**Self-driving disinfection mist sprayer for hire**

**Who and why**
- A rental firm supplies schools, clinics and offices that disinfect rooms after hours.
- Units go out weekly, get knocked about, and come back dirty.

**The job**
- Carry 16 litres of dilute hypochlorite or hydrogen peroxide.
- Give at least 2.5 L/h of mist with droplets under 10 µm, so that desks and screens stay dry.
- Release it at least 1,100 mm above the floor.
- Run 3 hours on a charge while misting, at 0.7 m/s or more.

**Where it works**
- Indoor floors and wheelchair ramps of 1 in 12, fully loaded.
- At most 450 wide, 700 long and 1,450 mm high.
- Turns on the spot within a 900 mm circle.
- Detects obstacles at shin height over at least 240 degrees.

**People and safety**
- Display and emergency stop between 850 and 1,050 mm above the floor.
- The stop cuts drive power and mist (ISO 13850).

**Hire and transport**
- At most 45 kg empty, for a two-person lift.
- In the van it is strapped by its upper part: 200 N fore or aft at 950 mm must bend nothing.
- Whatever the liquid touches can be emptied and cleaned between hires.
- Wheels, battery and obstacle sensor can be changed without taking off the outer body.

**Must fit**
- The firm's charging docks: two sprung contacts, one above the other, 24 mm apart, centred 150 mm above the floor, 42 V, 3 A.

**Business**
- 500 units a year.
- Build cost €2,500; tooling budget €250,000.

The designer's answer:

**What the brief adds up to**

I take 35 kg empty, so 51 kg full. On a 1 in 12 ramp the slope asks 51 × 9.81 × 0.083 = 42 N, and rolling drag at 2 % another 10 N. Sixteen litres is the heaviest single load, so its place settles the layout.

**Sixteen litres over the electronics**

The electronics tray is 460 long and the mist unit 354 square. End to end they make 814 mm, over the 700 limit; side by side, 300 + 354 = 654 mm, over 450. So the mist unit stands on a closed base of 360 × 524. The price is height: the liquid's centre is about 0.61 m up. On the ramp it shifts 51 mm, to at most 110 mm behind the base's middle, and the rear casters touch the floor at 170 or further back. The battery lies low and forward as a counterweight.

**Turning in a corridor**

Two driven wheels sit near the middle, with a caster at each corner. The head's rear corner then sweeps a 367 mm radius, a 735 mm circle. Wheels at the front casters would save two casters, but sweep over 1,050 mm.

The casters are unsprung, so the dock contacts stay 150 mm up whether the tank is full or empty. The driven wheels must then follow the floor. At the foot of the ramp, with the casters swivelled furthest apart, the floor falls 204 × 228 / 432 × 0.083 = 9 mm below them. Fixed wheels would hang in the air, so each wheel travels 10 mm up and down.

**Grip from soft springs**

Each wheel has two springs of 1.08 N/mm, compressed 44 mm: 95 N a wheel. That leaves the casters loaded. With the wheels 9 mm down the four springs still give 151 N, and the motors' weight adds 40 N. The ramp's 52 N then needs a friction of 0.27, which dry rubber gives; a wet floor has to be tried.

The wheel's middle is 39 mm outboard of its two 12 mm guide posts. A plain bush in a 25 mm deep carrier, at friction 0.2, would hold back 2 × 39 × 0.2 / 25 = 62 % of the wheel load. Ball bushings 57 mm long avoid that.

**Motors in the hubs**

The ramp needs 52 × 0.07 / 2 = 1.8 N m a wheel. A bought 5.5 inch hub motor gives 4 N m rated and 12 N m peak, and 109 rpm on a 140 mm tyre is 0.8 m/s. A geared motor would add a gearbox, coupling and wheel bearings to seal. The stator's shaft has flats and is clamped in an aluminium 6061 carrier, sawn and milled. Hub bearings carry the wheel.

**A plate full of holes**

The chassis is 3 mm S235, laser-cut. Between the battery bay and the slots for the guide posts only 4 mm of plate remains. A bent bridge and two webs, 73 mm high, are therefore welded over each wheel. They steady the guide posts' upper ends, carry the plate past its openings and keep spray off the electronics.

**Where the money goes**

A moulded base would need another large tool and still want a steel frame inside. At 500 a year I make it of 1.2 mm DC01, laser-cut, bent, welded and powder-coated, with no tool of its own. The tooling budget goes to the mist unit. Its basin combines six atomiser sockets, screw bosses, an air riser and a sealing lip; built from sheet, that would be dozens of welds in contact with disinfectant.

**Making a dry mist**

A pump and nozzles would struggle to stay under 10 µm. Ultrasonic discs at 1.7 MHz give droplets of about 0.34 × (8π × 0.072 / (1000 × (1.7 × 10⁶)²))^⅓ = 3 µm. Six discs of 0.5 L/h make 3 L/h for 132 W. A 50 m³/h blower lifts the mist through a 63 mm pipe to a 45 degree outlet. Condensate runs back down.

The discs need a steady depth, about 35 mm. A solid polypropylene float weighs 1.37 N and works 60 mm from its pivot: 82 N mm. The valve's spring asks 3.9 N at 15 mm, 59 N mm, so the falling float opens it. Lifting the tank shuts it. If the valve sticks open, an overflow pipe leads the liquid out under the chassis, onto the floor; a second shut-off has to be worked out before release.

**Materials the liquid can touch**

Tank and basin are moulded PP, pipes PVC, most seals FKM, and the valve spring 316 stainless. The tank's seal on the basin is an EPDM foam cord, squeezed from 8 to 5.5 mm. The housing outside the liquid is ABS, which is stiffer. The tank is closed by hot-gas welding its floor into the shell. Sixteen litres stands 19 mm below the filler lips. Two 70 × 200 openings under the lid serve for filling, cleaning and carrying.

**A head that leaves the tank free**

The tank has to lift off, so the display can't stand on it. A welded tube frame rises behind. Between the mist unit and the shell there is 24.8 mm, which admits a 40 × 20 × 1.2 tube lying flat. Strapped with 200 N at 950 mm, each leg's weakest section is a 24 mm hole 374 mm up: 100 × 576 / 510 mm³ = 113 MPa, against 235 for S235. A lug ties each leg to the rear deck.

**Seeing round the base**

The lidar looks out of a slot from 266 to 314 mm up. Its back wall is a V at 45 degrees with the lidar at the point, so 270 degrees are free with no post in view. A depth camera looks forward through the front shell, and an upward camera on the head helps it find its way.

**Power and the stop**

The dock's 42 V suits ten lithium cells in series: 37 V × 20.8 Ah = 770 Wh. At 230 W that is 3.3 hours. The stop button drops a relay that feeds drives and atomisers, and removes the driver's enable, which shorts the motor windings. The blower's 0.8 A runs through the button too, since 14 L/s of air would otherwise go on driving out the mist left in the tank. A diode keeps the blower, as it runs down, from holding the relay in. The computers stay on.

**Cables**

Head cables run inside the frame legs and enter through grommets. Motor leads have slack for the wheel's travel. The basin is wired on the bench, and one looped lead plugs into a sealed socket on the rear deck.

**Assembly and service**

The chassis is welded, coated and fitted with its electronics; then the tray, shell and frame go on. Drive units, battery and service cover follow from outside, then the decks, the head and the mist unit. Each drive unit hangs on four M5 screws. The battery comes out through a door underneath. With it out, the lidar's screws are reached from below, and the lidar lifts out under the shelf lid.

**Check against the brief**

- Size: met. 387 of 450 wide with casters swung out, about 605 of 700 long, 1,280 of 1,450 high.
- Turning circle: met, 735 of 900 mm.
- Empty mass: met, with 45 kg allowed. I took 35, but adding up the pieces gives nearer 39, which would raise the ramp's 52 N to 56, so the first unit gets weighed.
- Sixteen litres: met.
- Mist rate and droplets: 3 L/h and 3 µm by calculation; to be tested.
- Outlet height: met, 1,256 mm against 1,100.
- Three hours: 3.3 by calculation with a new, full battery. A tenth less capacity uses up that margin, so the pack's 2.6 Ah cells must give way to larger ones, and an aged battery is to be tested.
- Speed: met, 0.8 m/s against 0.7.
- Ramp: torque met, 56 × 0.07 / 2 = 2.0 N m of 4, and travel, 9 mm of 10; holding after a stop missed; grip when wet to be tested, with stiffer springs if friction is under 56 / 191 = 0.29.
- Obstacle view: met, 270 degrees against 240.
- Display and stop height: met, both between 892 and 1,000 mm, within 850 to 1,050.
- Stop: drives, atomisers and blower are cut. How soon the last mist stops, and conformity to ISO 13850, are to be tested; the standard's yellow ground behind the button is missing and must be added.
- Strap load: the legs hold, at 113 MPa of 235; foot, deck ties and the head's joint to be tested.
- Agents: resistance over time to be tested; hypochlorite can pit the 316 spring, clip, pin, washers and screws, which may have to be titanium.
- Emptying and cleaning: missed in part. The drain's mouth and the valve's seat lie in hollows, 1 mm below the floors they drain; on flat floors they would stand 2 and 1 mm proud and hold back nearly 0.2 L. Some 14 mL stays over the six atomiser discs, to be wiped out. A gap under 1 mm wide and 21 mm deep round the tank's floor can only be rinsed. Before the tank's moulds are released, the tank floor's weld must move up to the liquid, so that no gap is left; how the welding rod gets there has to be worked out.
- Service: battery and lidar met. A drive unit's plug sits at the driver inside the base; reaching it with the shell on is to be tested, or the lead needs a plug under the chassis.
- Dock: contact height and spacing met, 150 and 24 mm; 42 V is ten full cells, and 3 A charges them in some 7 hours.
- Knocks and dirt: not shown; a transport and washing test is due.
- Cost and tooling: not costed. Untooled sheet steel, bought hub motors and moulds only for the mist unit serve them, but quotes must be had before release.

One weak spot I don't accept: there is no holding brake, so after a stop on a ramp it creeps and must not be left there. Before release each driven wheel must get a brake that a spring closes when power goes and that can be opened by hand to push a dead robot, good for at least 55 × 9.81 × 0.083 × 0.07 / 2 = 1.6 N m; its room at the hub and its draw on the battery have to be worked out. None of the changes due before release is in the model yet: it still lacks these brakes, the second shut-off, the larger cells, the stop's yellow ground and the housing's further ribs, and still has the gap round the tank's floor.

Two more stay open. A square 10 mm sill needs a wedge; the firm must say whether its sites have any, which would call for larger casters. The smallest margin is in the ABS housing's ribs, an estimated 8 to 10 MPa under a full tank against 10 to 11 for lasting load; the housing must get more ribs before its mould is made, and this needs a long loaded test.

design.py (build123d, millimetres) builds the pieces and their assembly, and ends with product, the parts list, where each made piece names the folder of its shop programs. Its other words: bodies: what moves as one, the first standing still; joins: how the copies of a body hold; joints: a tree, each at 0 in the pose drawn; holds_by: the pair that keeps a setting, or hand, or load; lifts_off: kept on by its weight, or free to be pulled out; stops: copies that meet at the end of a range; followers: pushed along until they touch; rolls: how it runs on the floor; springs: their two ends; cables: drawn only; order: each copy with the way it comes from, and how far; show: about six seconds of the product at work; comes_out: pulls right out; along: threaded on before the wire is fixed; in_place: wound, tied or threaded where it sits; carries: the load of its use; yearly: how many are made in a year; spec: the ratings, loads, sizes and flows of such a product; drives: what moves each axis; tools: tool points with their payload. Part 1 of 4:

FILE: design.py
import functools
import math

from build123d import *

# The robot drives toward -y. Left and right drive units are the same pieces, turned half round.

# ---- Base
BASE_W, BASE_L, CORNER_R = 360, 524, 15
SKIN = 1.2  # shell, frame and head sheet
EDGE_BREAK = 0.25  # on cut edges that a hand meets; with edge=0 a panel is as it leaves laser and brake
CHASSIS_Z, CHASSIS_T, CHASSIS_GAP = 104, 3, 2
CHASSIS_TOP = CHASSIS_Z + CHASSIS_T
SLOT_Z, SHELF_Z, DECK_Z, DECK_T = 266, 314, 342, 1.5
SHELL_TOP = DECK_Z - DECK_T
SLOT_END_Y, SLOT_NOSE_Y, SLOT_LAP = -24, -164, 6
DECK_FRONT_Y, DECK_REAR_Y, DECK_SEAM = -141, 167, 1.5
SENSOR_Z = 146
SENSOR_HOLES = [(-60, 11), (-37.5, 14), (12, 9), (37.5, 14), (60, 11)]  # x, diameter
ANGLE, ANGLE_T = 20, 4  # 20 x 20 x 4 angle for rails and lugs
RAIL_X, RAIL_FROM, RAIL_TO = 167, -200, 242
LID_SCREW_Y, DECK_SCREW_Y = -176, (-131, 25, 203, 230)
CROSS_X, CROSS_Y = 100, -99
PLUG_Y, PLUG_D = -70, 18
LUG_L, LUG_Y = 30, (-134, 130)
INNER_X = BASE_W / 2 - SKIN
SEAM_Y = (DECK_FRONT_Y - DECK_SEAM / 2, DECK_REAR_Y + DECK_SEAM / 2)  # a cross rail and a gasket lie under each
CROSS_L, CROSS_RAIL_Y = 2 * (INNER_X - ANGLE), CROSS_Y - INNER_X + RAIL_X
GASKET_T, GASKET_SQUEEZED = 1.5, 1
CLEAR = {3: 3.4, 4: 4.5, 5: 5.5, 6: 6.6}  # clearance holes
CLINCH = {4: (5.4, 7.9, 2), 5: (6.4, 8.7, 2), 6: (8.7, 11, 4)}  # hole, body, height
STANDOFF_D, STANDOFF_L = 4.2, 10

# ---- Drive units
WHEEL_D, WHEEL_W, WHEEL_X, AXLE_Y, HUB_D = 140, 44, 135, -12, 124
AXLE_Z = WHEEL_D / 2
SHAFT_D, SHAFT_FLATS = 15, 12
GUARD_IN, GUARD_OUT, GUARD_L, GUARD_Z, GUARD_T, GUARD_FLANGE = 84, 169, 176, 37, 2, 20
GUARD_SCREW_X, GUARD_SCREW_Y = (96, 150), 100
WELL_FROM, WELL_TO = 109, 160  # the wheel's opening in guard and chassis
POST_X, POST_Y, POST_D, POST_PLAY, POST_THREAD, POST_TIP = 96, 42, 12, 0.04, 13, (3, 1.5)  # the chrome takes half the play; tip: length and depth of its lead-in
CARRIER_W, CARRIER_L, CARRIER_H, CLAMP_GAP = 25, 114, 25, 0.5
CLAMP_L, CLAMP_T, CLAMP_SCREW_Y, CLAMP_THREAD = 46, 8, 15, 14
BUSH_D, BUSH_L, BUSH_SEAT, BUSH_LIP_D = 21, 57, 23, 14  # ball bushing LM12LUU, on a lip at the bottom of its seat
SPRING_D, SPRING_WIRE, SPRING_L, SPRING_FREE, SPRING_COILS = 18, 1.6, 63, 107, 14  # 1.08 N/mm: 95 N a side, 74 N at full droop
SPRING_WASHER, POST_CLIP = (20, 13, 2), (18.5, 9, 1.1)  # outside, bore, thickness: ISO 7092 M12 and DIN 6799 9
TOP_BUSH, TOP_BUSH_FLANGE = (14, 12.1, 4), (20, 1)
HOUSE_FROM, HOUSE_TO, HOUSE_L, HOUSE_T = 83, 162, 150, 1.5  # the spring bridge and its webs house the wheel
DROOP, BUMP, STOP_T = 10, 10, 1.5
CLAMP_Z = AXLE_Z + SHAFT_FLATS / 2
CARRIER_TOP = CLAMP_Z - CLAMP_GAP
POST_Z, BUSH_Z = GUARD_Z + GUARD_T, CARRIER_TOP - BUSH_SEAT
SPRING_Z = BUSH_Z + BUSH_L + SPRING_WASHER[2]
POST_CLIP_Z = SPRING_Z + SPRING_L + SPRING_WASHER[2]
BRIDGE_Z = POST_CLIP_Z + POST_CLIP[2] + TOP_BUSH_FLANGE[1]
BRIDGE_H, POST_L = BRIDGE_Z + HOUSE_T - CHASSIS_TOP, 148
BUFFER_H = CHASSIS_Z - CLAMP_Z - CLAMP_T - BUMP
MOTOR_LEAD_AT, MOTOR_HOLE_D = (44, 21), 24  # passes the lead's plugs

# ---- Casters
CASTER_X, CASTER_Y, CASTER_D, CASTER_W, TRAIL = 138, 193, 65, 30, 23
CASTER_PLATE, CASTER_HOLES, CASTER_PLATE_T = (74, 82), (60, 66), 3
FORK_W, FORK_T, FORK_TOP, FORK_FRONT, FORK_BACK, RACE_D = 46, 2.5, 96, 22, 21, 48

# ---- Inside the base
BATTERY, BATTERY_Y, PAD, PAD_Y, PAD_T, PAD_SQUEEZED = (154, 200, 75), -120, (56, 40), 50, 6, 4
BAY, DOOR_T, DOOR_TAB = (BATTERY[0] + 6, BATTERY[1] + 4), 3, 72  # the pack comes out downward, once its belt is undone
DOOR_SCREW_X, DOOR_SCREW_Y, POCKET = 27, BAY[1] / 2 + 13, (36, 30)  # the pocket behind the bay lets fingers pull the pack's plug
STRAP_W, STRAP_BAND, STRAP_LIP, BRACKET_T, BELT = 60, 30, 20, 1.5, (25, 1.5)
BATTERY_Z = CHASSIS_Z + PAD_SQUEEZED
STRAP_Z = BATTERY_Z + BATTERY[2] + PAD_SQUEEZED
BATTERY_PLUG, BATTERY_PLUG_Z, PLUG_NOSE = (16, 16, 8), 124, (13.5, 7, 6)  # XT60
DEPTH_CAMERA, DEPTH_BACK_Y, DEPTH_SCREW_X, DEPTH_FOOT_Y = (150, 28, 30), -232, 55, -244  # it comes out through the bay
PILLAR_D, PILLAR_THREAD = 12, 12
TRAY_Z, TRAY_T, TRAY_W, TRAY_FROM, TRAY_TO, TRAY_LIP = 195, 2, 300, -240, 220, 14
TRAY_TOP = TRAY_Z + TRAY_T
TRAY_PILLARS = [(s * 100, y) for y in (-140, 142) for s in (1, -1)]
DECK_PILLARS = [(s * x, y) for x, y in ((66, 24), (128, 115)) for s in (1, -1)]
TRAY_SLOTS, TRAY_SLOT = [(122, 76), (-122, 76), (-116, 185)], (26, 50)
LIDAR_Y, LIDAR_D, LIDAR_Z, LIDAR_BASE, LIDAR_H, LIDAR_SCREWS = -206, 76, 228, 32, 80, (48, 20)
LIDAR_BRACKET, LIDAR_FOOT_X, LIDAR_HOLE_D, LIDAR_ACCESS = (90, 56), 56, LIDAR_D + 3, (64, 36)  # unscrewed from the bay, it lifts out under the shelf lid
ITX, ITX_Y, ITX_HOLES = 170, 128, [(78.7, -74.8), (-78.8, -52), (78.7, 80.1), (-78.8, 80.1)]  # mini-ITX
ROUTER, ROUTER_AT, CONVERTER, CONVERTER_AT, GYRO, GYRO_AT = (90, 60, 24), (-85, -50), (74, 74, 32), (85, -50), (40, 40, 14), (0, AXLE_Y)
MIST_CONVERTER_AT = (0, -120)
DRIVER, DRIVER_Y, DRIVER_SCREWS = (150, 84, 32), 80, (138, 60)
RELAY, RELAY_AT, RELAY_SCREW_Y = (34, 50, 36), (68, 175), 31
BYPASS, BYPASS_AT, BYPASS_SCREW_Y = (28, 32, 28), (140, 193), 22
RESISTOR, RESISTOR_AT, RESISTOR_HOLES = (16, 50, 16), (105, 193), [(10.7, 19.9), (-10.7, -19.9)]
BOARD, BOARD_AT, BOARD_HOLES, BOARD_T = (138, 84), (-22, 173), (128, 74), 1.6
BOARD_Z = CHASSIS_Z + STANDOFF_L
BOARD_PLUGS = {"battery": (-52, 34), "converter": (-37, 34), "relay": (-22, 34), "mist in": (-7, 34), "mist": (8, 34), "pack": (23, 34), "socket": (38, 34), "dock": (53, 34),
               "driver": (-44, -35), "stop": (-28, -35), "coil": (-13, -35), "blower": (-2, -35), "button": (9, -35), "float": (20, -35), "level": (33, -35), "bypass": (47, -35), "serial": (61, -12)}
PLUG_H = {name: high for high, names in ((11, ("socket", "dock", "blower")), (10.2, ("battery", "converter", "relay", "mist in", "pack")), (7.6, ("mist",)),
                                         (7, ("driver", "stop", "coil", "bypass")), (5.6, ("button", "float", "level", "serial"))) for name in names}

# ---- Rear face
HATCH, HATCH_Z, HATCH_RIM, HATCH_SCREWS = (180, 180), 217, 14, (166, 194)
MAIN_SWITCH_AT, FUSE_AT, CHARGE_AT, NETWORK_AT, USB_AT, VENT_AT = (-46, 59), (0, 59), (46, 59), (-46, 15), (0, 15), (46, 15)
RECEIVER_AT = (0, -20)  # homes on the dock and looks behind
ANTENNA_X, ANTENNA = 40, (10, 72)  # two stubs stand free on the rear deck, behind the fogger and between the frame's legs
SMA_D, SMA_PITCH, SMA_HOLE, SMA_L, SMA_GRIP, SMA_NUT, SMA_TAIL = 6.35, 25.4 / 36, 6.6, 8.5, 4, (8, 2), 14  # SMA bulkhead socket, 1/4-36 UNS
CONTACT_Z, CONTACT_BLOCK, CONTACT_SCREW_X = 150, (130, 54, 5), 56
STRIP, STRIP_PITCH, STRIP_SCREW_X = (90, 12, 5), 24, 30

# ---- Frame and head
FRAME_W, FRAME_TOP, FRAME_Y = 284, 889, 249.5
TUBE_W, TUBE_D, TUBE_R = 40, 20, 2
FOOT_T, FOOT_FRONT, FOOT_SCREW_X, FOOT_SCREW_Y = 6, 220, 76, (229, 246)
FRAME_Z, LEG_TOP, LEG_X = CHASSIS_TOP + FOOT_T, FRAME_TOP - TUBE_W, FRAME_W / 2 - TUBE_W / 2
LEG_HOLE_D, LEG_PLUG_Z = 24, 374
LEG_HOLE_Z, HEAD_SLOT, HEAD_SCREWS, SADDLE, SADDLE_T = 285, (56, 15), (120, 50), (180, 70), 3  # the slot passes RJ45 and USB plugs
TIE_Y = FRAME_Y - TUBE_D / 2 - INNER_X + RAIL_X  # a lug on each leg is screwed to the rear deck
HEAD_Z = FRAME_TOP + SADDLE_T
HEAD_W, HEAD_H, HEAD_FLOOR_T = 194, 105, 2
HEAD_LOW, HEAD_HIGH = (-77, 91), (-42, 33)  # front and rear edge, from the frame's middle
SIDE_H = HEAD_H - 2 * SKIN
SCREEN, SCREEN_BODY, SCREEN_BOSSES = (182, 106, 1.2), (165, 100, 6), (92, 52)  # 7 inch 1024 x 600 module, 165 x 100
CAMERA_D, CAMERA_H, CAMERA_Y, BUTTON_X = 60, 52, -3, -64
CAMERA_BORE, CAMERA_FLOOR, CAMERA_SCREW_X, MODULE_SCREW_X, PANE_D, PANE_T = 52, 6, 21, 10, 57, 2
BACK_T, BACK_INSET, BACK_RIM, BACK_SCREWS = 2, 4, (13, 16), (176, 96)  # the gasket lies inset from roof and floor; rim: at the sides, above and below
STOP_AT, SPEAKER_AT, SPEAKER_SCREW_X = (0, 0), (54, 0), 25

# ---- Fogger, measured from the middle of the seam between housing and tank
FOGGER, FOGGER_Y, SEAM_Z, HOUSING_H, TANK_H = 354, 59, 503, 133, 218
EDGE_R, CHAMFER, DRAFT, SEAM = 24, 20, 0.6, 0.8
WALL, TANK_WALL, SKIRT_INSET = 3, 3.5, 4.3
REBATE, WELD_BEVEL = (2.5, 3), 2  # the floor's flange lies in a rebate (inset, height) of the shell, bevelled for the welding rod
FEET, FOOT_D, GATE_POCKET, RIB_T, RIB_H, RIB_PITCH = (120, 160), 32, (10, 0.8), 2, 16, 20
SPRUE_HOLE, INSIDE_R, ROOT_R = 6, WALL / 2, WALL / 4  # the sprue is drilled out; radii between walls and at the ribs' roots
CONTROL, CONTROL_Z, CONTROL_R, CONTROL_T, RECESS = (136, 94), -55, 4, 1.5, 1
KNOB_D, KNOB_H, KNOB_GAP, POINTER = 48, 11, 1.5, (6, 19, 1.5, 0.5)  # pointer: from, to, width, depth
KNOB_BORE, KNOB_NUT_ROOM, SET_SCREW_Z = (6, 9), (14, 2.5), 6  # diameter and depth
POT_HOLES = [(0, 7.4), (10, 2.8)]  # x, diameter: its bush, and the lug that keeps it from turning
WINDOW, WINDOW_Z, WINDOW_FLANGE, WINDOW_FLANGE_T = (21, 119), 95, 3, 2
TOP_PANEL, TOP_PANEL_Y, TOP_PANEL_R, TOP_PANEL_T = (264, 274), 12, 8, 2
GROOVE_W, GROOVE_DEPTH, GROOVE_PITCH, BORDER = 1.5, 0.5, 30, 8
PIPE_Y, PIPE_D, PIPE_WALL = 11, 63, 2  # DN 63 PVC
COLLAR_D, COLLAR_TOP_D, COLLAR_H = 90, 70, 30
SOCKET_D, SPIGOT_L, SPIGOT_PLAY, PIPE_DEPTH, PIPE_LEAD = 70, 40, 0.25, 24, (3, 1)  # the lid's spigot slips into the chimney; lead: length and depth
COLLAR_BORE, COLLAR_GROOVE = 63.4, (67.4, 3.4, 8)  # O-ring 63 x 2.5, squeezed 12 %: diameter, width, height
FILLER, FILLER_X, FILLER_LIP = (70, 200), 83, 12  # two openings under the lid, to fill, clean and carry the tank
ELBOW_Z, ELBOW_ANGLE, ELBOW_LEG, ELBOW_SOCKET, ELBOW_D, ELBOW_BEAD = 717, 45, 51, 32, 68, (69.5, 5)
PANEL_Z = TANK_H - RECESS
COLLAR_Z = PANEL_Z + TOP_PANEL_T
PIPE_Z = COLLAR_Z - PIPE_DEPTH
PIPE_L = ELBOW_Z - ELBOW_LEG + ELBOW_SOCKET - PIPE_Z
FOOT_Z = DECK_Z - SEAM_Z
# Basin and tank floor
SPACERS, SPACER_L = (250, 210), 120
BASIN_Z = WALL - HOUSING_H + SPACER_L
LIP_INSET, LIP_TOP, WELL, WELL_Y, WELL_Z = 14, 15.5, (222, 222), -33, -55
GUIDE_INSET, GUIDE_TOP, GUIDE_PITCH = 8.3, 2, 110  # sloped ribs on the lip catch the tank 6 off its place
CORD, CORD_INSET, CORD_RIB_H = 8, 11.5, 4.5  # square foam seal, pinched in a groove and squeezed to 5.5 on the basin's lip
ATOMISERS, ATOMISER_EAR, DISC_HOLE, BOSS_H, BOSS_D, PILOT_D = [(x, y) for y in (-27, 38) for x in (-56, 0, 56)], 25, 22, 9, 6.5, 2.3
DISC_SOCKET, DISC_GROOVE = (34.2, 8), (31, 2.7, 3.5)  # bore, depth; diameter, width, depth: an O-ring 30 x 2 is squeezed 20 % radially
RISER, RISER_Y, RISER_TOP, AIR_D, AIR_Z = (50, 26), 112, 72, 22, (30, 55)  # closed on top; the air leaves rearward
BLOWER_D, BLOWER_T, BLOWER_AT, BLOWER_SCREWS = 88, 33, (-27, -48), (40, 46)  # the scroll's middle, from the outlet
FLOAT_AT, TERMINAL_X, TERMINAL_SCREW_Y, LEAD_AT = (-62, -107), -140, 42, (-100, 137)
DRAIN_AT, DRAIN_D, DRAIN_WALL, DRAIN_HOLE, OVERFLOW_Z = (96, 56), 16, 1.2, 22, 0  # drain on the left, overflow on the right
DRAIN_SINK, SEAT_SINK = (27, 3), (28, 2)  # hollows (diameter, depth) that put drain mouth and valve seat 1 below the floors they drain
FITTING_TOP, FITTING_SOCKET, COCK_Z = 14, 12, -16  # from the chassis's underside
DRAIN_Z = CHASSIS_Z + FITTING_TOP - FITTING_SOCKET
DRAIN_L, OVERFLOW_L = SEAM_Z + WELL_Z - DRAIN_SINK[1] + 2 - DRAIN_Z, SEAM_Z + OVERFLOW_Z - DRAIN_Z
FLOOR_Z, DOME, DOME_Y, DOME_Z, CHIMNEY_TOP = 24, (170, 200), 50, 100, PANEL_Z - 0.5
FLOOR_RIB_X, FLOOR_RIB_Y, FLOOR_RIB_H, FLOOR_RIB_END, VALVE_RIB_X = 104, (-66, 50), 14, 156, -32
# Feed valve: its spring shuts it; the float's weight opens it while the liquid stands under 35 deep
VALVE_AT, PIVOT_Z, FLOAT_X, FLOAT_SWING = (-15, -107), -1, 60, 14.5
LEVER, LEVER_ENDS, PIVOT_PIN, PIVOT_POST, PIVOT_EAR = (14, 8), (-20, 66), (3, 24), (18, 70, -9), (12, 3, 8)  # post and ear: length, width, top
PIVOT_POST_WALL, PIVOT_POST_Y = 2.5, WELL_Y - WELL[1] / 2 - 2 + PIVOT_POST[1] / 2  # the post grows out of the well's front wall
REST_D, REST_AT = 14, (0, -85)  # the tank's floor rests on the post, so that seat and pivot keep their distance under any filling
FLOAT_D, FLOAT_FOOT = 65, (10, 3)
SEAT, GUIDE_Z, PORT_D, PORT_R, PORTS = (16, 19, 1), 14, 3, 6, 4  # seat: inside, outside, height
STEM_D, STEM_END, VALVE_D, VALVE_T, VALVE_LIFT, SEAL_T = 5, PIVOT_Z + LEVER[1] / 2, 22, 3, 2, 2
SEAT_Z = FLOOR_Z - SEAT_SINK[1] + SEAT[2]
CLIP_Z, VALVE_CLIP, WASHER_T = 5, (9, 4, 0.7), 1  # DIN 6799 4
VALVE_SPRING_D, VALVE_WIRE = 9, 0.6  # 15.5 free, 0.47 N/mm: 2.9 N shut, 3.9 N open
VALVE_SPRING_Z = CLIP_Z + VALVE_CLIP[2] + WASHER_T
VALVE_SPRING_L = GUIDE_Z - VALVE_SPRING_Z

SLOPE = math.tan(math.radians(DRAFT))
UP = (Align.CENTER, Align.CENTER, Align.MIN)
DOWN = (Align.CENTER, Align.CENTER, Align.MAX)
CUT = Mode.SUBTRACT


def corners(w, h, x=0, y=0):
    return [(x + i * w / 2, y + j * h / 2) for j in (-1, 1) for i in (1, -1)]


def sloped(low, high, way):
    """The plane of the head's front (way -1) or back (way 1), with its origin half way up."""
    lean = math.atan2(abs(high - low), HEAD_H)
    return Plane((0, (low + high) / 2, HEAD_H / 2), x_dir=(-way, 0, 0), z_dir=(0, way * math.cos(lean), math.sin(lean))), HEAD_H / math.cos(lean)


def on_front(z):
    """The plane of the fogger's drafted front wall at height z."""
    return Plane((0, -FOGGER / 2 + abs(z) * SLOPE, z), x_dir=(1, 0, 0), z_dir=(0, -1, math.copysign(SLOPE, z)))


FACE, FACE_H = sloped(HEAD_LOW[0], HEAD_HIGH[0], -1)
BACK, BACK_H = sloped(HEAD_LOW[1], HEAD_HIGH[1], 1)
REAR = Plane((0, BASE_L / 2, 0), x_dir=(-1, 0, 0), z_dir=(0, 1, 0))
CASTERS = corners(2 * CASTER_X, 2 * CASTER_Y)
CASTER_SCREWS = [p for at in CASTERS for p in corners(*CASTER_HOLES, *at)]
LUGS = [(s, y) for y in LUG_Y for s in (1, -1)]
FOOT_SCREWS = [(s * FOOT_SCREW_X, y) for y in FOOT_SCREW_Y for s in (1, -1)]
DECK_SCREWS = [(s * RAIL_X, y) for y in DECK_SCREW_Y for s in (1, -1)]
COVER_SCREWS = corners(*BACK_SCREWS) + [(0, s * BACK_SCREWS[1] / 2) for s in (1, -1)]  # the middle pair keeps the cover down on its gasket
RELAY_SCREWS = [(RELAY_AT[0], RELAY_AT[1] + s * RELAY_SCREW_Y) for s in (1, -1)]
UNITS = ((ROUTER, ROUTER_AT), (CONVERTER, CONVERTER_AT), (CONVERTER, MIST_CONVERTER_AT), (GYRO, GYRO_AT))
UNIT_SCREWS = [(x + s * (size[0] / 2 - 8), y) for size, (x, y) in UNITS for s in (1, -1)]
ATOMISER_SCREWS = [(x, y + s * ATOMISER_EAR) for x, y in ATOMISERS for s in (1, -1)]
GUARD_SCREWS = [p for x in GUARD_SCREW_X for p in corners(2 * x, 2 * GUARD_SCREW_Y, 0, AXLE_Y)]
DOOR_SCREWS = corners(2 * DOOR_SCREW_X, 2 * DOOR_SCREW_Y, 0, BATTERY_Y)
DRIVER_SPOTS = corners(*DRIVER_SCREWS, 0, DRIVER_Y) + RELAY_SCREWS
COMPUTER_SCREWS = [(x, y + ITX_Y) for x, y in ITX_HOLES]
RESISTOR_SCREWS = [(x + RESISTOR_AT[0], y + RESISTOR_AT[1]) for x, y in RESISTOR_HOLES]
BYPASS_SCREWS = [(BYPASS_AT[0], BYPASS_AT[1] + s * BYPASS_SCREW_Y) for s in (1, -1)]
STANDOFFS = corners(*BOARD_HOLES, *BOARD_AT) + RESISTOR_SCREWS + BYPASS_SCREWS
TERMINAL_SCREWS = [(TERMINAL_X, s * TERMINAL_SCREW_Y) for s in (1, -1)]
DRAINS = [(s * DRAIN_AT[0], DRAIN_AT[1] + FOGGER_Y) for s in (1, -1)]
FOGGER_SOCKET_AT = (LEAD_AT[0], LEAD_AT[1] + FOGGER_Y)
ANTENNAS = [(s * ANTENNA_X, FRAME_Y) for s in (1, -1)]  # Wi-Fi, 4G


def pair(x, y=0):
    return [(x, y), (-x, y)]


def fore_aft(x, y):
    return [(x, y), (x, -y)]


def holes(d, spots, plane=Plane.XY, depth=2000, align=Align.CENTER):
    """Round holes square to the plane, in the part being built."""
    with Locations(*[plane.location * Pos(*p) for p in spots]):
        Cylinder(d / 2, depth, align=align, mode=CUT)


def cut_edges(part, t):
    """The edges in which the faces of a sheet of thickness t meet its cut faces, but for those in the bends' reliefs."""
    cut = [f for f in part.faces() if any(e.geom_type == GeomType.LINE and abs(e.length - t) < 0.01 for e in f.edges()) and f.area < t * f.outer_wire().length / 2]
    return [e for f in cut for e in f.edges() if e.length > 4 * t]


def break_edges(edges, size):
    if size:
        chamfer(edges, size)


def bent(points, t, r, plane=Plane.XY):
    """The section of a strip of thickness t, whose middle follows the points, bent to the inside radius r."""
    points, sides = [Vector(*p) for p in points], []
    ways = [(b - a).normalized() for a, b in zip(points, points[1:])]
    left = [Vector(-w.Y, w.X) for w in ways]
    for side in (t / 2, -t / 2):
        edges, at = [], points[0] + left[0] * side
        for k in range(1, len(ways)):
            turn = math.atan2(ways[k - 1].cross(ways[k]).Z, ways[k - 1].dot(ways[k]))
            setback = (r + t / 2) * math.tan(abs(turn) / 2)
            start, end = points[k] - ways[k - 1] * setback + left[k - 1] * side, points[k] + ways[k] * setback + left[k] * side
            edges += [Edge.make_line(at, start), Edge.make_tangent_arc(start, ways[k - 1], end)]
            at = end
        sides.append([*edges, Edge.make_line(at, points[-1] + left[-1] * side)])
    ends = [Edge.make_line(points[k] + left[k] * (t / 2), points[k] - left[k] * (t / 2)) for k in (0, -1)]
    return plane * Face(Wire([*sides[0], *sides[1], *ends]))


def hat(width, height, foot, t):
    """Middle line of a hat section: outside width and height, feet standing out by foot."""
    x = (width - t) / 2
    return [(-width / 2 - foot, t / 2), (-x, t / 2), (-x, height - t / 2), (x, height - t / 2), (x, t / 2), (width / 2 + foot, t / 2)]


def profile(*points):
    """Half a section (radius, height) to revolve about z."""
    return Face(Wire.make_polygon([(r, 0, z) for r, z in points]))


def rounded(w, h, r, x=0, y=0, plane=Plane.XY):
    with BuildSketch(plane, mode=Mode.PRIVATE) as outline:
        with Locations((x, y)):
            RectangleRounded(w, h, r)
    return outline.sketch


def drafted(d, at, z0, z1, mode=Mode.ADD, taper=1):
    """A round boss or core of diameter d at z0 that narrows (taper -1: widens) toward z1."""
    far = d / 2 - taper * abs(z1 - z0) * SLOPE
    with Locations((*at, min(z0, z1))):
        Cone(*((d / 2, far) if z1 > z0 else (far, d / 2)), abs(z1 - z0), align=UP, mode=mode)


# ======== Chassis and drive units

def make_chassis(edge=EDGE_BREAK):
    with BuildPart() as part:
        with BuildSketch():
            RectangleRounded(BASE_W - 2 * CHASSIS_GAP, BASE_L - 2 * CHASSIS_GAP, CORNER_R - CHASSIS_GAP)
            with Locations(*pair((WELL_FROM + WELL_TO) / 2, AXLE_Y)):
                RectangleRounded(WELL_TO - WELL_FROM, WHEEL_D + 2, 4, mode=CUT)
            with Locations(*corners(2 * POST_X + 24, 2 * POST_Y, 0, AXLE_Y)):
                SlotCenterToCenter(24, BUSH_D + 3, mode=CUT)
            with Locations((0, BATTERY_Y)):
                RectangleRounded(*BAY, 8, mode=CUT)
            with Locations((0, BATTERY_Y + BAY[1] / 2)):
                RectangleRounded(POCKET[0], 2 * POCKET[1], 6, mode=CUT)
        extrude(amount=CHASSIS_T)
        break_edges(part.edges().filter_by(Plane.XY), edge)
        holes(CLINCH[6][0], CASTER_SCREWS)
        holes(CLINCH[5][0], GUARD_SCREWS + DOOR_SCREWS)
        holes(CLINCH[4][0], DRIVER_SPOTS)
        holes(CLEAR[6], FOOT_SCREWS)
        holes(CLEAR[5], TRAY_PILLARS + DECK_PILLARS)
        holes(CLEAR[4], [(s * RAIL_X, y) for s, y in LUGS] + pair(DEPTH_SCREW_X, DEPTH_FOOT_Y))
        holes(STANDOFF_D, STANDOFFS)
        holes(MOTOR_HOLE_D, pair(*MOTOR_LEAD_AT))
        holes(22.3, DRAINS)
    return part.part


def make_wheel_guard(edge=EDGE_BREAK):
    t, h, half = GUARD_T, CHASSIS_Z - GUARD_Z, GUARD_L / 2
    with BuildPart() as part:
        channel = [(y, h - z) for y, z in hat(GUARD_L, h, GUARD_FLANGE, t)]
        extrude(bent(channel, t, t, Plane.YZ.offset(GUARD_IN)), GUARD_OUT - 2 * t - GUARD_IN, dir=(1, 0, 0))
        outer = [(GUARD_IN, t / 2), (GUARD_OUT - t / 2, t / 2), (GUARD_OUT - t / 2, h)]
        extrude(bent(outer, t, t, Plane.XZ), half - 2 * t, dir=(0, 1, 0), both=True)
        with Locations((GUARD_OUT - t / 2, 0, h)):
            Box(t, GUARD_L, h - 3 * t, align=DOWN)
        with Locations(*[(GUARD_OUT - 2 * t, s * (half - t / 2), 3 * t) for s in (1, -1)]):
            Box(t - 0.3, t, h - 6 * t, align=(Align.MIN, Align.CENTER, Align.MIN))
        extrude(rounded(WELL_TO - WELL_FROM, WHEEL_D - 2, 4, (WELL_FROM + WELL_TO) / 2), t, mode=CUT)
        break_edges(cut_edges(part, t), edge)
        holes(CLEAR[6], [(POST_X, s * POST_Y) for s in (1, -1)])
        holes(CLEAR[5], [(x, s * GUARD_SCREW_Y) for x in GUARD_SCREW_X for s in (1, -1)])
    return part.part


def channel(width, height, t):
    """Middle line of a channel that stands on its edges: outside width and height."""
    x = (width - t) / 2
    return [(-x, 0), (-x, height - t / 2), (x, height - t / 2), (x, 0)]


def make_spring_bridge():
    with BuildPart() as part:
        extrude(bent(channel(HOUSE_L, BRIDGE_H, HOUSE_T), HOUSE_T, HOUSE_T, Plane.YZ.offset(HOUSE_FROM - POST_X)), HOUSE_TO - HOUSE_FROM, dir=(1, 0, 0))
        holes(TOP_BUSH[0], fore_aft(0, POST_Y))
    return part.part


def make_bridge_web():
    with BuildPart() as part:
        with BuildSketch() as side:
            Rectangle(HOUSE_L, BRIDGE_H, align=(Align.CENTER, Align.MIN))
            fillet(side.vertices().group_by(Axis.Y)[-1], 2 * HOUSE_T)
        extrude(amount=SKIN)
    return part.part


def rod(d, length, thread, depth):
    """A rod with chamfered ends, tapped at both."""
    with BuildPart() as part:
        Cylinder(d / 2, length, align=UP)
        chamfer(part.edges().filter_by(GeomType.CIRCLE), 0.5)
        holes(thread, [(0, 0, 0), (0, 0, length)], depth=2 * depth)
        holes(tap_drill(thread), [(0, 0, 0), (0, 0, length)], depth=2 * (depth + 4))
    return part.part


def tap_drill(thread):
    return {3: 2.5, 4: 3.3, 5: 4.2, 6: 5}[thread]


def make_guide_post():
    r, clip, (tip, lead) = (POST_D - POST_PLAY) / 2, POST_CLIP_Z - POST_Z, POST_TIP
    groove = [(r, clip - 0.1), (POST_CLIP[1] / 2, clip - 0.1), (POST_CLIP[1] / 2, clip + POST_CLIP[2]), (r, clip + POST_CLIP[2])]
    with BuildPart() as part:
        revolve(profile((0, 0), (r - 0.5, 0), (r, 0.5), *groove, (r, POST_L - tip), (r - lead, POST_L), (0, POST_L)), Axis.Z)
        holes(6, [(0, 0)], depth=POST_THREAD, align=UP)
        holes(tap_drill(6), [(0, 0)], depth=POST_THREAD + 4, align=UP)
    return part.part


def make_wheel_carrier():
    with BuildPart() as part:
        Box(CARRIER_W, CARRIER_L, CARRIER_H, align=DOWN)
        Box(CARRIER_W, SHAFT_D + 0.2, SHAFT_FLATS - CLAMP_GAP, align=DOWN, mode=CUT)
        posts, screws = [(0, s * POST_Y) for s in (1, -1)], [(0, s * CLAMP_SCREW_Y) for s in (1, -1)]
        holes(BUSH_LIP_D, posts)
        holes(BUSH_D, posts, depth=BUSH_SEAT, align=DOWN)
        with Locations(*posts):
            Cone(BUSH_D / 2, BUSH_D / 2 + 0.5, 0.5, align=DOWN, mode=CUT)
        holes(tap_drill(6), screws)
        holes(6, screws, depth=CLAMP_THREAD, align=DOWN)
    return part.part


def make_shaft_clamp():
    with BuildPart() as part:
        Box(CARRIER_W, CLAMP_L, CLAMP_T, align=UP)
        holes(CLEAR[6], [(0, s * CLAMP_SCREW_Y) for s in (1, -1)])
    return part.part


def sleeve(outer, inner, length):
    with BuildPart() as part:
        Cylinder(outer / 2, length, align=UP)
        holes(inner, [(0, 0)])
    return part.part


def make_wheel_spring():
    return sleeve(SPRING_D, SPRING_D - 2 * SPRING_WIRE, SPRING_L)


def make_guide_bush():
    with BuildPart() as part:
        Cylinder(BUSH_D / 2, BUSH_L, align=UP)
        chamfer(part.edges().filter_by(GeomType.CIRCLE), 0.5)
        holes(POST_D, [(0, 0)])
    return part.part


def make_post_bush():
    (d, bore, length), (flange, t) = TOP_BUSH, TOP_BUSH_FLANGE
    with BuildPart() as part:
        revolve(profile((bore / 2 + 0.5, -t), (flange / 2, -t), (flange / 2, 0), (d / 2, 0), (d / 2, length), (bore / 2, length), (bore / 2, 0.5 - t)), Axis.Z)
    return part.part


def make_buffer():
    with BuildPart() as part:
        Cone(5, 6, BUFFER_H, align=DOWN)
    return part.part


def make_motor_stator():
    r, shoulder = SHAFT_D / 2, POST_X + CARRIER_W / 2 - WHEEL_X
    end = shoulder - CARRIER_W
    with BuildPart() as part:
        revolve(profile((4, end), (r, end), (r, -12), (10, -12), (10, -3), (32, -3), (32, -12), (54, -12), (54, 12), (32, 12), (32, 3), (10, 3), (10, 10), (r, 10), (r, 19), (0, 19), (0, -45), (4, -45)), Axis.Z)
        with PolarLocations(46, 27):
            Box(13, 4, 30, mode=CUT)  # winding slots
        with Locations((0, SHAFT_FLATS / 2 + 2, shoulder), (0, -SHAFT_FLATS / 2 - 2, shoulder)):
            Box(SHAFT_D, 4, 30, align=DOWN, mode=CUT)
    return part.part


def make_motor_rotor():
    r = HUB_D / 2
    with BuildPart() as part:
        revolve(profile((0, 23), (20, 23), (r - 4, 21), (r, 20), (r, -20), (24, -20), (22, -24), (8, -24), (8, -22), (13, -22), (13, -21), (16, -21), (16, -12), (22, -12), (26, -16),
                        (54.6, -16), (54.6, 16), (26, 16), (22, 10), (16, 10), (16, 19), (13, 19), (13, 20), (0, 20)), Axis.Z)
    return part.part


def make_tyre():
    with BuildPart() as part:
        Cylinder(WHEEL_D / 2, WHEEL_W)
        fillet(part.edges().filter_by(GeomType.CIRCLE), 6)
        holes(HUB_D, [(0, 0)])
        with Locations((0, 0, WHEEL_W / 2), (0, 0, -WHEEL_W / 2)), PolarLocations(WHEEL_D / 2, 36, 5):
            Box(7, 3, 18, mode=CUT)  # tread notches
    return part.part


def make_caster_mount():
    with BuildPart() as part:
        extrude(rounded(*CASTER_PLATE, 6), -CASTER_PLATE_T)
        race = FORK_TOP - CHASSIS_Z + 0.1
        revolve(profile((0, 0), (RACE_D / 2, 0), (RACE_D / 2, race + 2), (RACE_D / 2 - 3, race), (6, race), (6, race - 2.7), (10, race - 2.7), (10, race - 5), (0, race - 5)), Axis.Z)
        holes(CLEAR[6], corners(*CASTER_HOLES))
    return part.part


def make_caster_fork():
    axle, half = CASTER_D / 2, FORK_W / 2
    with BuildPart() as part:
        with BuildSketch(Plane.YZ) as side:
            Polygon((-FORK_FRONT, FORK_TOP), (-FORK_FRONT, 64), (TRAIL - 12, axle - 8), (TRAIL + FORK_BACK, axle - 8), (TRAIL + FORK_BACK, FORK_TOP), align=None)
            fillet(side.vertices().group_by(Axis.Y)[0], 9)
            fillet(side.vertices().filter_by_position(Axis.Y, 63, 65), 25)
        extrude(amount=half, both=True)
        fillet(part.edges().filter_by(Axis.Y).group_by(Axis.Z)[-1], 4)
        with Locations((0, 0, FORK_TOP - FORK_T)):
            Box(FORK_W - 2 * FORK_T, 200, 100, align=DOWN, mode=CUT)
        with Locations(*[(s * half, TRAIL - 12, 44) for s in (1, -1)]):
            Box(2.5, 14, 44, align=UP)  # pressed ribs
        with Locations(Plane.YZ.location * Pos(TRAIL, axle)):
            Cylinder(4, FORK_W)
            with Locations((0, 0, half + 2), (0, 0, -half - 2)):
                Cylinder(6.5, 5)
            with Locations((0, 0, CASTER_W / 2 + 3.1), (0, 0, -CASTER_W / 2 - 3.1)):
                Cylinder(6, 6)
        holes(12.1, [(0, 0, FORK_TOP)], depth=10)
    return part.part


def make_caster_wheel():
    with BuildPart() as part:
        Cylinder(CASTER_D / 2, CASTER_W)
        fillet(part.edges().filter_by(GeomType.CIRCLE), 12)
        holes(8.1, [(0, 0)])
    return part.part


# ======== Battery and electronics

def make_battery():
    with BuildPart() as part:
        Box(*BATTERY, align=UP)
        fillet(part.edges().filter_by(Axis.Z), 8)
        with Locations((0, BATTERY[1] / 2, BATTERY_PLUG_Z - BATTERY_Z)):
            Box(PLUG_NOSE[0] - 0.04, PLUG_NOSE[1], PLUG_NOSE[2] - 0.04, align=(Align.CENTER, Align.MAX, Align.CENTER), mode=CUT)  # the socket's grip
    return part.part


def make_battery_pad():
    with BuildPart() as part:
        extrude(rounded(*PAD, 4), PAD_T)
    return part.part


def make_battery_door(edge=EDGE_BREAK):
    with BuildPart() as part:
        with BuildSketch():
            RectangleRounded(BAY[0] + 2, BAY[1] + 4, 8)
            RectangleRounded(DOOR_TAB, 2 * DOOR_SCREW_Y + 18, 6)
            with Locations((0, BAY[1] / 2)):
                RectangleRounded(POCKET[0] + 4, 2 * POCKET[1] + 4, 6)
        extrude(amount=DOOR_T)
        break_edges(part.edges().filter_by(Plane.XY), edge)
        holes(CLEAR[5], corners(2 * DOOR_SCREW_X, 2 * DOOR_SCREW_Y))
    return part.part


def make_battery_strap():
    """A forked leg behind the pack, a leg on each side of it, and a tongue over its front."""
    t, h = BRACKET_T, STRAP_Z + BRACKET_T - CHASSIS_TOP
    end, top = (BAY[1] + t) / 2, h - t / 2
    with BuildPart() as part:
        extrude(bent([(end, 0), (end, top), (-PAD_Y - STRAP_BAND / 2, top)], t, t, Plane.YZ), STRAP_W / 2, both=True)
        extrude(bent([(0, top), (-end, top), (-end, h - STRAP_LIP)], t, t, Plane.YZ), STRAP_BAND / 2, both=True)
        extrude(bent(channel(BAY[0] + 2 * t, h, t), t, t, Plane.XZ.offset(PAD_Y)), STRAP_BAND / 2, both=True)
        extrude(rounded(POCKET[0], 2 * POCKET[1] + 20, 6, plane=Plane.XZ.offset(-end)), t, both=True, mode=CUT)
    return part.part


def make_battery_belt():
    (width, t), x, low, high = BELT, BATTERY[0] / 2, BATTERY_Z, STRAP_Z + BRACKET_T
    with BuildPart() as part:
        with BuildSketch(Plane.XZ):
            for grow, mode in ((t, Mode.ADD), (0, CUT)):
                side = [(x + grow, low - grow), (x + grow, low + BATTERY[2] + grow), (STRAP_W / 2, high + grow)]
                Polygon(*side, *[(-u, v) for u, v in side[::-1]], align=None, mode=mode)
        extrude(amount=width / 2, both=True)
    return part.part


def make_battery_plug():
    with BuildPart() as part:
        Box(*BATTERY_PLUG, align=(Align.CENTER, Align.MIN, Align.CENTER))
        chamfer(part.edges().filter_by(Axis.Y).group_by(Axis.X)[-1], 2.5)
        Box(*PLUG_NOSE, align=(Align.CENTER, Align.MAX, Align.CENTER))
    return part.part


def make_depth_camera():
    with BuildPart() as part:
        extrude(rounded(DEPTH_CAMERA[0], DEPTH_CAMERA[2], 8), DEPTH_CAMERA[1])
        holes(3, pair(DEPTH_SCREW_X), depth=16)
        for x, d in SENSOR_HOLES:
            holes(d - 3, [(x, 0, DEPTH_CAMERA[1])], depth=2)
    return part.part


def make_camera_bracket():
    t, z, foot = BRACKET_T, SENSOR_Z - CHASSIS_TOP, DEPTH_FOOT_Y - DEPTH_BACK_Y
    with BuildPart() as part:
        extrude(bent([(t / 2, z + 12), (t / 2, t / 2), (foot - 8, t / 2)], t, t, Plane.YZ), DEPTH_SCREW_X + 12, both=True)
        Box(2 * DEPTH_SCREW_X - 30, 100, 2 * (z - 14), mode=CUT)  # clears the door's nuts
        holes(CLINCH[4][0], pair(DEPTH_SCREW_X, foot))
        holes(CLEAR[3], pair(DEPTH_SCREW_X, z), Plane.XZ)
    return part.part


def make_tray_pillar():
    return rod(PILLAR_D, TRAY_Z - CHASSIS_TOP, 5, PILLAR_THREAD)


def make_deck_pillar():
    return rod(PILLAR_D, SHELL_TOP - CHASSIS_TOP, 5, PILLAR_THREAD)


def make_electronics_tray():
    t, x = TRAY_T, (TRAY_W - TRAY_T) / 2
    with BuildPart() as part:
        extrude(bent([(-x, TRAY_LIP), (-x, t / 2), (x, t / 2), (x, TRAY_LIP)], t, t, Plane.XZ.offset(-TRAY_FROM)), TRAY_TO - TRAY_FROM, dir=(0, 1, 0))
        for at in TRAY_SLOTS:
            extrude(rounded(*TRAY_SLOT, 10, *at), t, mode=CUT)
        holes(CLEAR[5], TRAY_PILLARS)
        extrude(rounded(*LIDAR_ACCESS, 6, 0, LIDAR_Y), t, mode=CUT)
        holes(PILLAR_D + 3, DECK_PILLARS)
        holes(DRAIN_D + 3, DRAINS)
        holes(STANDOFF_D, COMPUTER_SCREWS)
        holes(CLEAR[3], UNIT_SCREWS)
        holes(CLINCH[4][0], pair(LIDAR_FOOT_X, LIDAR_Y))
    return part.part


def make_slot_grommet():
    with BuildPart() as part:
        for grow, z, h in ((2, 0, 1.2), (0, -TRAY_T, TRAY_T), (0.8, -TRAY_T - 1.2, 1.2)):
            extrude(rounded(TRAY_SLOT[0] + 2 * grow, TRAY_SLOT[1] + 2 * grow, 10 + grow, plane=Plane.XY.offset(z)), h)
        extrude(rounded(TRAY_SLOT[0] - 3, TRAY_SLOT[1] - 3, 8.5), 5, both=True, mode=CUT)
    return part.part


def make_lidar_bracket():
    with BuildPart() as part:
        extrude(bent(hat(LIDAR_BRACKET[0], LIDAR_Z - TRAY_TOP, 19, BRACKET_T), BRACKET_T, BRACKET_T, Plane.XZ), LIDAR_BRACKET[1] / 2, both=True)
        holes(CLEAR[3], corners(*LIDAR_SCREWS))
        holes(32, [(0, 0)])  # passes its plugs
        holes(CLEAR[4], pair(LIDAR_FOOT_X))
    return part.part


def make_lidar():
    with BuildPart() as part:
        Cylinder(LIDAR_D / 2, LIDAR_BASE, align=UP)
        r = LIDAR_D / 2 - 0.5
        revolve(profile((0, LIDAR_BASE), (r, LIDAR_BASE), (r, 50), (r - 1, 51), (r - 2, LIDAR_H - 3), (r - 5, LIDAR_H), (0, LIDAR_H)), Axis.Z)
        holes(3, corners(*LIDAR_SCREWS), depth=16)
    return part.part


def make_computer():
    with BuildPart() as part:
        Box(ITX, ITX, BOARD_T, align=UP)
        with Locations((0, -ITX / 2 + 11, BOARD_T)):
            Box(130, 22, 16, align=UP)  # sockets
        with Locations((52, 14, BOARD_T)):
            Box(28, 72, 8, align=UP)  # memory and disk
        holes(4, ITX_HOLES)
    return part.part


def make_cooler():
    with BuildPart() as part:
        Box(76, 76, 26, align=UP)
        with Locations((0, 0, 4)), GridLocations(7, 0, 10, 1):
            Box(4.5, 76, 26, align=UP, mode=CUT)
    return part.part


def cased(size):
    """A cased unit with two M3 holes in its underside."""
    with BuildPart() as part:
        extrude(rounded(*size[:2], 4), size[2])
        chamfer(part.faces().sort_by(Axis.Z)[-1].edges(), 1.5)
        holes(3, pair(size[0] / 2 - 8), depth=16)
    return part.part


def make_motor_driver():
    with BuildPart() as part:
        Box(*DRIVER[:2], 3, align=UP)
        Box(DRIVER[0] - 26, DRIVER[1], DRIVER[2], align=UP)
        with Locations((0, 0, DRIVER[2] - 8)), GridLocations(10, 0, 11, 1):
            Box(6, DRIVER[1], 8, align=UP, mode=CUT)
        holes(CLEAR[4], corners(*DRIVER_SCREWS))
    return part.part


def relay(size, screw_y, screw):
    with BuildPart() as part:
        Box(*size, align=UP)
        extrude(rounded(16, 2 * screw_y + 12, 4), 3)
        holes(CLEAR[screw], fore_aft(0, screw_y))
    return part.part


def make_brake_resistor():
    with BuildPart() as part:
        Box(*RESISTOR, align=UP)
        with Locations(*[(0.8 * x, y) for x, y in RESISTOR_HOLES]):
            Box(12, 10, 2, align=UP)
        holes(3.2, RESISTOR_HOLES)
    return part.part


def make_power_board():
    with BuildPart() as part:
        extrude(rounded(*BOARD, 3), BOARD_T)
        holes(3.2, corners(*BOARD_HOLES))
    return part.part


# ======== Shell and deck

def half_shell(way, top):
    """The rear (way 1) or front (way -1) half of the shell; they are welded at the slot's end and ground flush."""
    x, y = (BASE_W - SKIN) / 2, way * (BASE_L - SKIN) / 2
    extrude(bent([(-x, SLOT_END_Y), (-x, y), (x, y), (x, SLOT_END_Y)], SKIN, CORNER_R - SKIN), top - CHASSIS_Z, dir=(0, 0, 1))


def make_base_shell(edge=EDGE_BREAK):
    hatch = HATCH_Z - CHASSIS_Z
    with BuildPart() as part:
        half_shell(1, SHELL_TOP)
        extrude(rounded(*HATCH, 6, 0, hatch, REAR), -SKIN, mode=CUT)
        break_edges([e for e in part.edges() if e.length > 2 * SKIN and e.center().Y > SLOT_END_Y + 1 and (e.bounding_box().size.Z < 1 or abs(e.center().X) < HATCH[0] / 2 + 1)], edge)  # rims and hatch
        if edge:  # where the slot ends; above and below it lie seams
            with BuildSketch(Plane.XY.offset(SLOT_Z - CHASSIS_Z)), Locations(*pair(BASE_W / 2, SLOT_END_Y)):
                RegularPolygon(edge, 4)
            extrude(amount=SHELF_Z - SLOT_Z, mode=CUT)
        holes(CLINCH[4][0], corners(*HATCH_SCREWS, 0, hatch), REAR, depth=10)
    return part.part


def make_front_shell(edge=EDGE_BREAK):
    with BuildPart() as part:
        half_shell(-1, SLOT_Z)
        for x, d in SENSOR_HOLES:
            holes(d, [(x, SENSOR_Z - CHASSIS_Z)], Plane.XZ, BASE_L, UP)
        rims = part.edges().filter_by(Plane.XY).filter_by(lambda e: e.length > 2 * SKIN)
        break_edges(rims + part.edges().filter_by(lambda e: e.is_closed), edge)
    return part.part


def vee(x, behind=0):
    """The slot's back wall out to x: two faces at 45 degrees and a nose behind the lidar."""
    apex, nose = SLOT_END_Y - INNER_X + behind * math.sqrt(2), SLOT_NOSE_Y + behind
    return [(-x, apex + x), (apex - nose, nose), (nose - apex, nose), (x, apex + x)]


def make_slot_floor():
    depth = SLOT_END_Y + BASE_L / 2 - SKIN
    with BuildPart() as part:
        with BuildSketch() as plan:
            with Locations((0, SLOT_END_Y - depth / 2)):
                Rectangle(2 * INNER_X, depth)
            fillet(plan.vertices().group_by(Axis.Y)[0], CORNER_R - SKIN)
            Polygon(*vee(INNER_X, SLOT_LAP), align=None, mode=CUT)
            with Locations((0, LIDAR_Y)):
                Circle(LIDAR_HOLE_D / 2, mode=CUT)
        extrude(amount=-SKIN)
    return part.part


def make_slot_wall():
    with BuildPart() as part:
        extrude(bent(vee(INNER_X - SKIN / 2 / math.sqrt(2), SKIN / 2), SKIN, SKIN), SHELF_Z - SLOT_Z, dir=(0, 0, 1))
    return part.part

def make_shelf(edge=EDGE_BREAK):
    t, h, x, front = SKIN, SHELL_TOP - SHELF_Z, (BASE_W - SKIN) / 2, -BASE_L / 2
    with BuildPart() as part:
        extrude(bent([(-x, h), (-x, t / 2), (x, t / 2), (x, h)], t, t, Plane.XZ.offset(-SLOT_END_Y)), SLOT_END_Y - front - 2 * t, dir=(0, -1, 0))
        extrude(bent([(front + t / 2, h), (front + t / 2, t / 2), (SLOT_END_Y, t / 2)], t, t, Plane.YZ), BASE_W / 2 - 2 * t, both=True)
        with Locations((0, front + t / 2, h)):
            Box(BASE_W, t, h - 3 * t, align=DOWN)
        with Locations(*[(s * x, front + 2 * t, h) for s in (1, -1)]):
            Box(t, t - 0.2, h - 3 * t, align=(Align.CENTER, Align.MAX, Align.MAX))
        with BuildSketch():
            Polygon(*vee(INNER_X, 2 * SLOT_LAP), align=None)
            with Locations((0, LIDAR_Y)):
                Circle(LIDAR_HOLE_D / 2)
        extrude(amount=t, mode=CUT)
        break_edges([e for e in cut_edges(part, t) if e.is_closed or e.center().Z > h - 1 or e.center().Y < front + 3 * t and abs(e.center().X) > x], edge)  # the lidar's hole, the rim and the front corners
    return part.part


def angle(length):
    """Angle along y from the origin; its legs point to +x and +z."""
    with BuildSketch(Plane.XZ, mode=Mode.PRIVATE) as section:
        Polygon((0, 0), (ANGLE, 0), (ANGLE, ANGLE_T), (ANGLE_T, ANGLE_T), (ANGLE_T, ANGLE), (0, ANGLE), align=None)
    extrude(section.sketch, length, dir=(0, 1, 0))


def rail(stations):
    with BuildPart() as part:
        angle(RAIL_TO - RAIL_FROM)
        holes(4, [(INNER_X - RAIL_X, y) for y in stations])
    return part.part


def make_left_rail():
    return rail([y - RAIL_FROM for y in (LID_SCREW_Y, *DECK_SCREW_Y)])


def make_right_rail():
    return rail([RAIL_TO - y for y in (LID_SCREW_Y, *DECK_SCREW_Y)])


def make_cross_rail():
    with BuildPart() as part:
        angle(CROSS_L)
        holes(4, [(INNER_X - RAIL_X, CROSS_L / 2 + s * CROSS_X) for s in (1, -1)])
    return part.part


def make_seam_gasket():
    with BuildPart() as part:
        extrude(rounded(CROSS_L, ANGLE, 1), GASKET_T)
    return part.part


def make_shell_lug():
    with BuildPart() as part:
        angle(LUG_L)
        holes(4, [(INNER_X - RAIL_X, LUG_L / 2)])
    return part.part


def make_deck(edge=EDGE_BREAK):
    with BuildPart() as part:
        extrude(rounded(BASE_W, DECK_REAR_Y - DECK_FRONT_Y, 1, 0, (DECK_FRONT_Y + DECK_REAR_Y) / 2), DECK_T)
        break_edges(part.edges().filter_by(Plane.XY), edge)
        holes(CLEAR[4], DECK_SCREWS[:4] + pair(CROSS_X, CROSS_Y))
        holes(CLEAR[5], DECK_PILLARS)
        holes(PLUG_D, [(0, PLUG_Y)])
        holes(DRAIN_HOLE, DRAINS)
        holes(CLINCH[5][0], corners(*FEET, 0, FOGGER_Y))
    return part.part


def make_rear_deck(edge=EDGE_BREAK):
    front = DECK_REAR_Y + DECK_SEAM
    with BuildPart() as part:
        with BuildSketch() as plan:
            with Locations((0, (front + BASE_L / 2) / 2)):
                Rectangle(BASE_W, BASE_L / 2 - front)
            fillet(plan.vertices().group_by(Axis.Y)[-1], CORNER_R)
            with Locations(*pair(LEG_X, FRAME_Y + TUBE_D / 2)):
                Rectangle(TUBE_W + 2, 2 * TUBE_D + 2, mode=CUT)
        extrude(amount=DECK_T)
        break_edges(part.edges().filter_by(Plane.XY), edge)
        holes(CLEAR[4], DECK_SCREWS[4:] + pair(LEG_X, TIE_Y))
        holes(SMA_HOLE, ANTENNAS)
        holes(22.3, [FOGGER_SOCKET_AT])
    return part.part


def make_shelf_lid(edge=EDGE_BREAK):
    depth = DECK_FRONT_Y - DECK_SEAM + BASE_L / 2
    with BuildPart() as part:
        extrude(rounded(BASE_W, depth, 1, 0, (depth - BASE_L) / 2), SKIN)
        break_edges(part.edges().filter_by(Plane.XY), edge)
        holes(CLEAR[4], pair(RAIL_X, LID_SCREW_Y))
    return part.part


def make_sma_socket():
    """Its flange bears under the deck; the coaxial lead is crimped in its tail."""
    with BuildPart() as part:
        revolve(profile((0, -SMA_TAIL), (2.2, -SMA_TAIL), (2.2, 0), (SMA_D / 2, 0), (SMA_D / 2, SMA_L - 0.5), (SMA_D / 2 - 0.5, SMA_L), (0, SMA_L)), Axis.Z)
        with BuildSketch():
            RegularPolygon(5.5, 6, major_radius=False)
        extrude(amount=-2.5)
    return part.part


def make_antenna():
    d, length = ANTENNA
    with BuildPart() as part:
        revolve(profile((0, 0), (d / 2, 0), (d / 2, 14), (d / 2 - 1, length), (0, length)), Axis.Z)
        fillet(part.edges().sort_by(Axis.Z)[-1], 3)
        holes(SMA_D, [(0, 0)], depth=SMA_GRIP, align=UP)
    return part.part


def blanking_plug(hole, wall):
    r = hole / 2
    with BuildPart() as part:
        revolve(profile((0, 1.5), (r, 1.5), (r + 2, 0), (r, 0), (r, -wall), (r + 1.5, -wall), (r - 1, -wall - 2.5), (0, -wall - 2.5)), Axis.Z)
    return part.part


def make_service_cover(edge=EDGE_BREAK):
    with BuildPart() as part:
        with BuildSketch():
            RectangleRounded(HATCH[0] + 2 * HATCH_RIM, HATCH[1] + 2 * HATCH_RIM, 6)
            with Locations(VENT_AT), GridLocations(0, 8, 1, 5):
                SlotOverall(44, 4, mode=CUT)
            with Locations((0, CONTACT_Z - HATCH_Z)):
                RectangleRounded(2 * STRIP_SCREW_X + 20, STRIP_PITCH + 16, 6, mode=CUT)
        extrude(amount=SKIN)
        break_edges(part.edges().filter_by(Plane.XY), edge)
        holes(CLEAR[4], corners(*HATCH_SCREWS))
        holes(CLINCH[4][0], pair(CONTACT_SCREW_X, CONTACT_Z - HATCH_Z))
        holes(22.3, [MAIN_SWITCH_AT, NETWORK_AT, RECEIVER_AT])
        holes(16.2, [FUSE_AT, CHARGE_AT, USB_AT])
    return part.part


def make_contact_block():
    with BuildPart() as part:
        extrude(rounded(*CONTACT_BLOCK[:2], 6), CONTACT_BLOCK[2])
        holes(CLEAR[4], pair(CONTACT_SCREW_X) + corners(2 * STRIP_SCREW_X, STRIP_PITCH))
    return part.part


def make_contact_strip():
    with BuildPart() as part:
        Box(*STRIP, align=UP)
        holes(4, pair(STRIP_SCREW_X))
    return part.part


# ======== Frame and head

def tube(length):
    extrude(rounded(TUBE_W, TUBE_D, TUBE_R), length)
    extrude(rounded(TUBE_W - 2 * SKIN, TUBE_D - 2 * SKIN, TUBE_R - SKIN), length, mode=CUT)


def head_slot(grow, plane=Plane.XY):
    with BuildSketch(plane, mode=Mode.PRIVATE) as outline:
        SlotOverall(HEAD_SLOT[0] + 2 * grow, HEAD_SLOT[1] + 2 * grow)
    return outline.sketch


def make_frame_leg():
    with BuildPart() as part:
        tube(LEG_TOP - FRAME_Z)
        holes(LEG_HOLE_D, [(0, LEG_HOLE_Z - FRAME_Z)], Plane.XZ, TUBE_D, UP)  # cable way
        holes(LEG_HOLE_D, [(0, LEG_PLUG_Z - FRAME_Z)], Plane.XZ, TUBE_D, UP)
    return part.part


def make_crossbar():
    """Along z; +x is its top."""
    half = FRAME_W / 2 - TUBE_W
    with BuildPart() as part:
        tube(2 * half)
        extrude(head_slot(0.2, Plane((0, 0, half), x_dir=(0, 0, 1), z_dir=(1, 0, 0))), TUBE_W, mode=CUT)
    return part.part


def make_head_saddle():
    with BuildPart() as part:
        extrude(rounded(*SADDLE, 8), SADDLE_T)
        holes(CLEAR[5], corners(*HEAD_SCREWS))
        extrude(head_slot(0.5), SADDLE_T, mode=CUT)
    return part.part


def make_corner_cheek():
    with BuildPart() as part:
        Cylinder(TUBE_W - SKIN, SKIN, arc_size=90, align=(Align.MIN, Align.MIN, Align.CENTER))
    return part.part


def make_corner_strap():
    with BuildPart() as part:
        Cylinder(TUBE_W, TUBE_D, arc_size=90, align=(Align.MIN, Align.MIN, Align.CENTER))
        holes(2 * (TUBE_W - SKIN), [(0, 0)])
    return part.part


def make_frame_foot():
    back = FRAME_Y + TUBE_D / 2
    with BuildPart() as part:
        with BuildSketch():
            for w, front in ((FRAME_W + 8, FRAME_Y - TUBE_D / 2 - 6), (2 * FOOT_SCREW_X + 24, FOOT_FRONT)):
                with Locations((0, (front + back) / 2)):
                    RectangleRounded(w, back - front, 3)
            with Locations((0, back)):
                RectangleRounded(2 * (LEG_X - 30), 10, 3, mode=CUT)  # passes the nuts in the shell
        extrude(amount=FOOT_T)
        holes(6, FOOT_SCREWS)
    return part.part


def head_edges(z):
    return [low + (high - low) * z / HEAD_H for low, high in zip(HEAD_LOW, HEAD_HIGH)]


def make_head_hood(edge=EDGE_BREAK):
    t, x = SKIN, (HEAD_W - SKIN) / 2
    with BuildPart() as part:
        extrude(bent([(-x, SIDE_H - 1), (-x, HEAD_H - t / 2), (x, HEAD_H - t / 2), (x, SIDE_H - 1)], t, t, Plane.XZ.offset(-HEAD_HIGH[0])), HEAD_HIGH[1] - HEAD_HIGH[0], dir=(0, 1, 0))
        with BuildSketch(Plane.YZ.offset(x), Plane.YZ.offset(-x)):
            Polygon((HEAD_LOW[0], 0), (HEAD_LOW[1], 0), *[(y, SIDE_H) for y in head_edges(SIDE_H)[::-1]], align=None)
        extrude(amount=t / 2, both=True)
        break_edges(cut_edges(part, t), edge)
        holes(16.2, [(BUTTON_X, CAMERA_Y)])
        holes(30, [(0, CAMERA_Y)])
        holes(CLEAR[4], pair(CAMERA_SCREW_X, CAMERA_Y))
    return part.part


def make_head_floor():
    front, back = head_edges(HEAD_FLOOR_T)
    with BuildPart() as part:
        with Locations((0, (front + back) / 2)):
            Box(HEAD_W - 2 * SKIN, back - front, HEAD_FLOOR_T, align=UP)
        holes(CLINCH[5][0], corners(*HEAD_SCREWS))
        extrude(head_slot(0), HEAD_FLOOR_T, mode=CUT)  # for the cables, and the key to the camera's screws
    return part.part


def make_head_bezel(edge=EDGE_BREAK):
    with BuildPart() as part:
        extrude(rounded(HEAD_W, FACE_H - 1, 1.5), SKIN)
        break_edges(part.edges().filter_by(Plane.XY), edge)
        extrude(rounded(SCREEN_BODY[0] + 1, SCREEN_BODY[1] + 1, 1), SKIN, mode=CUT)
    return part.part
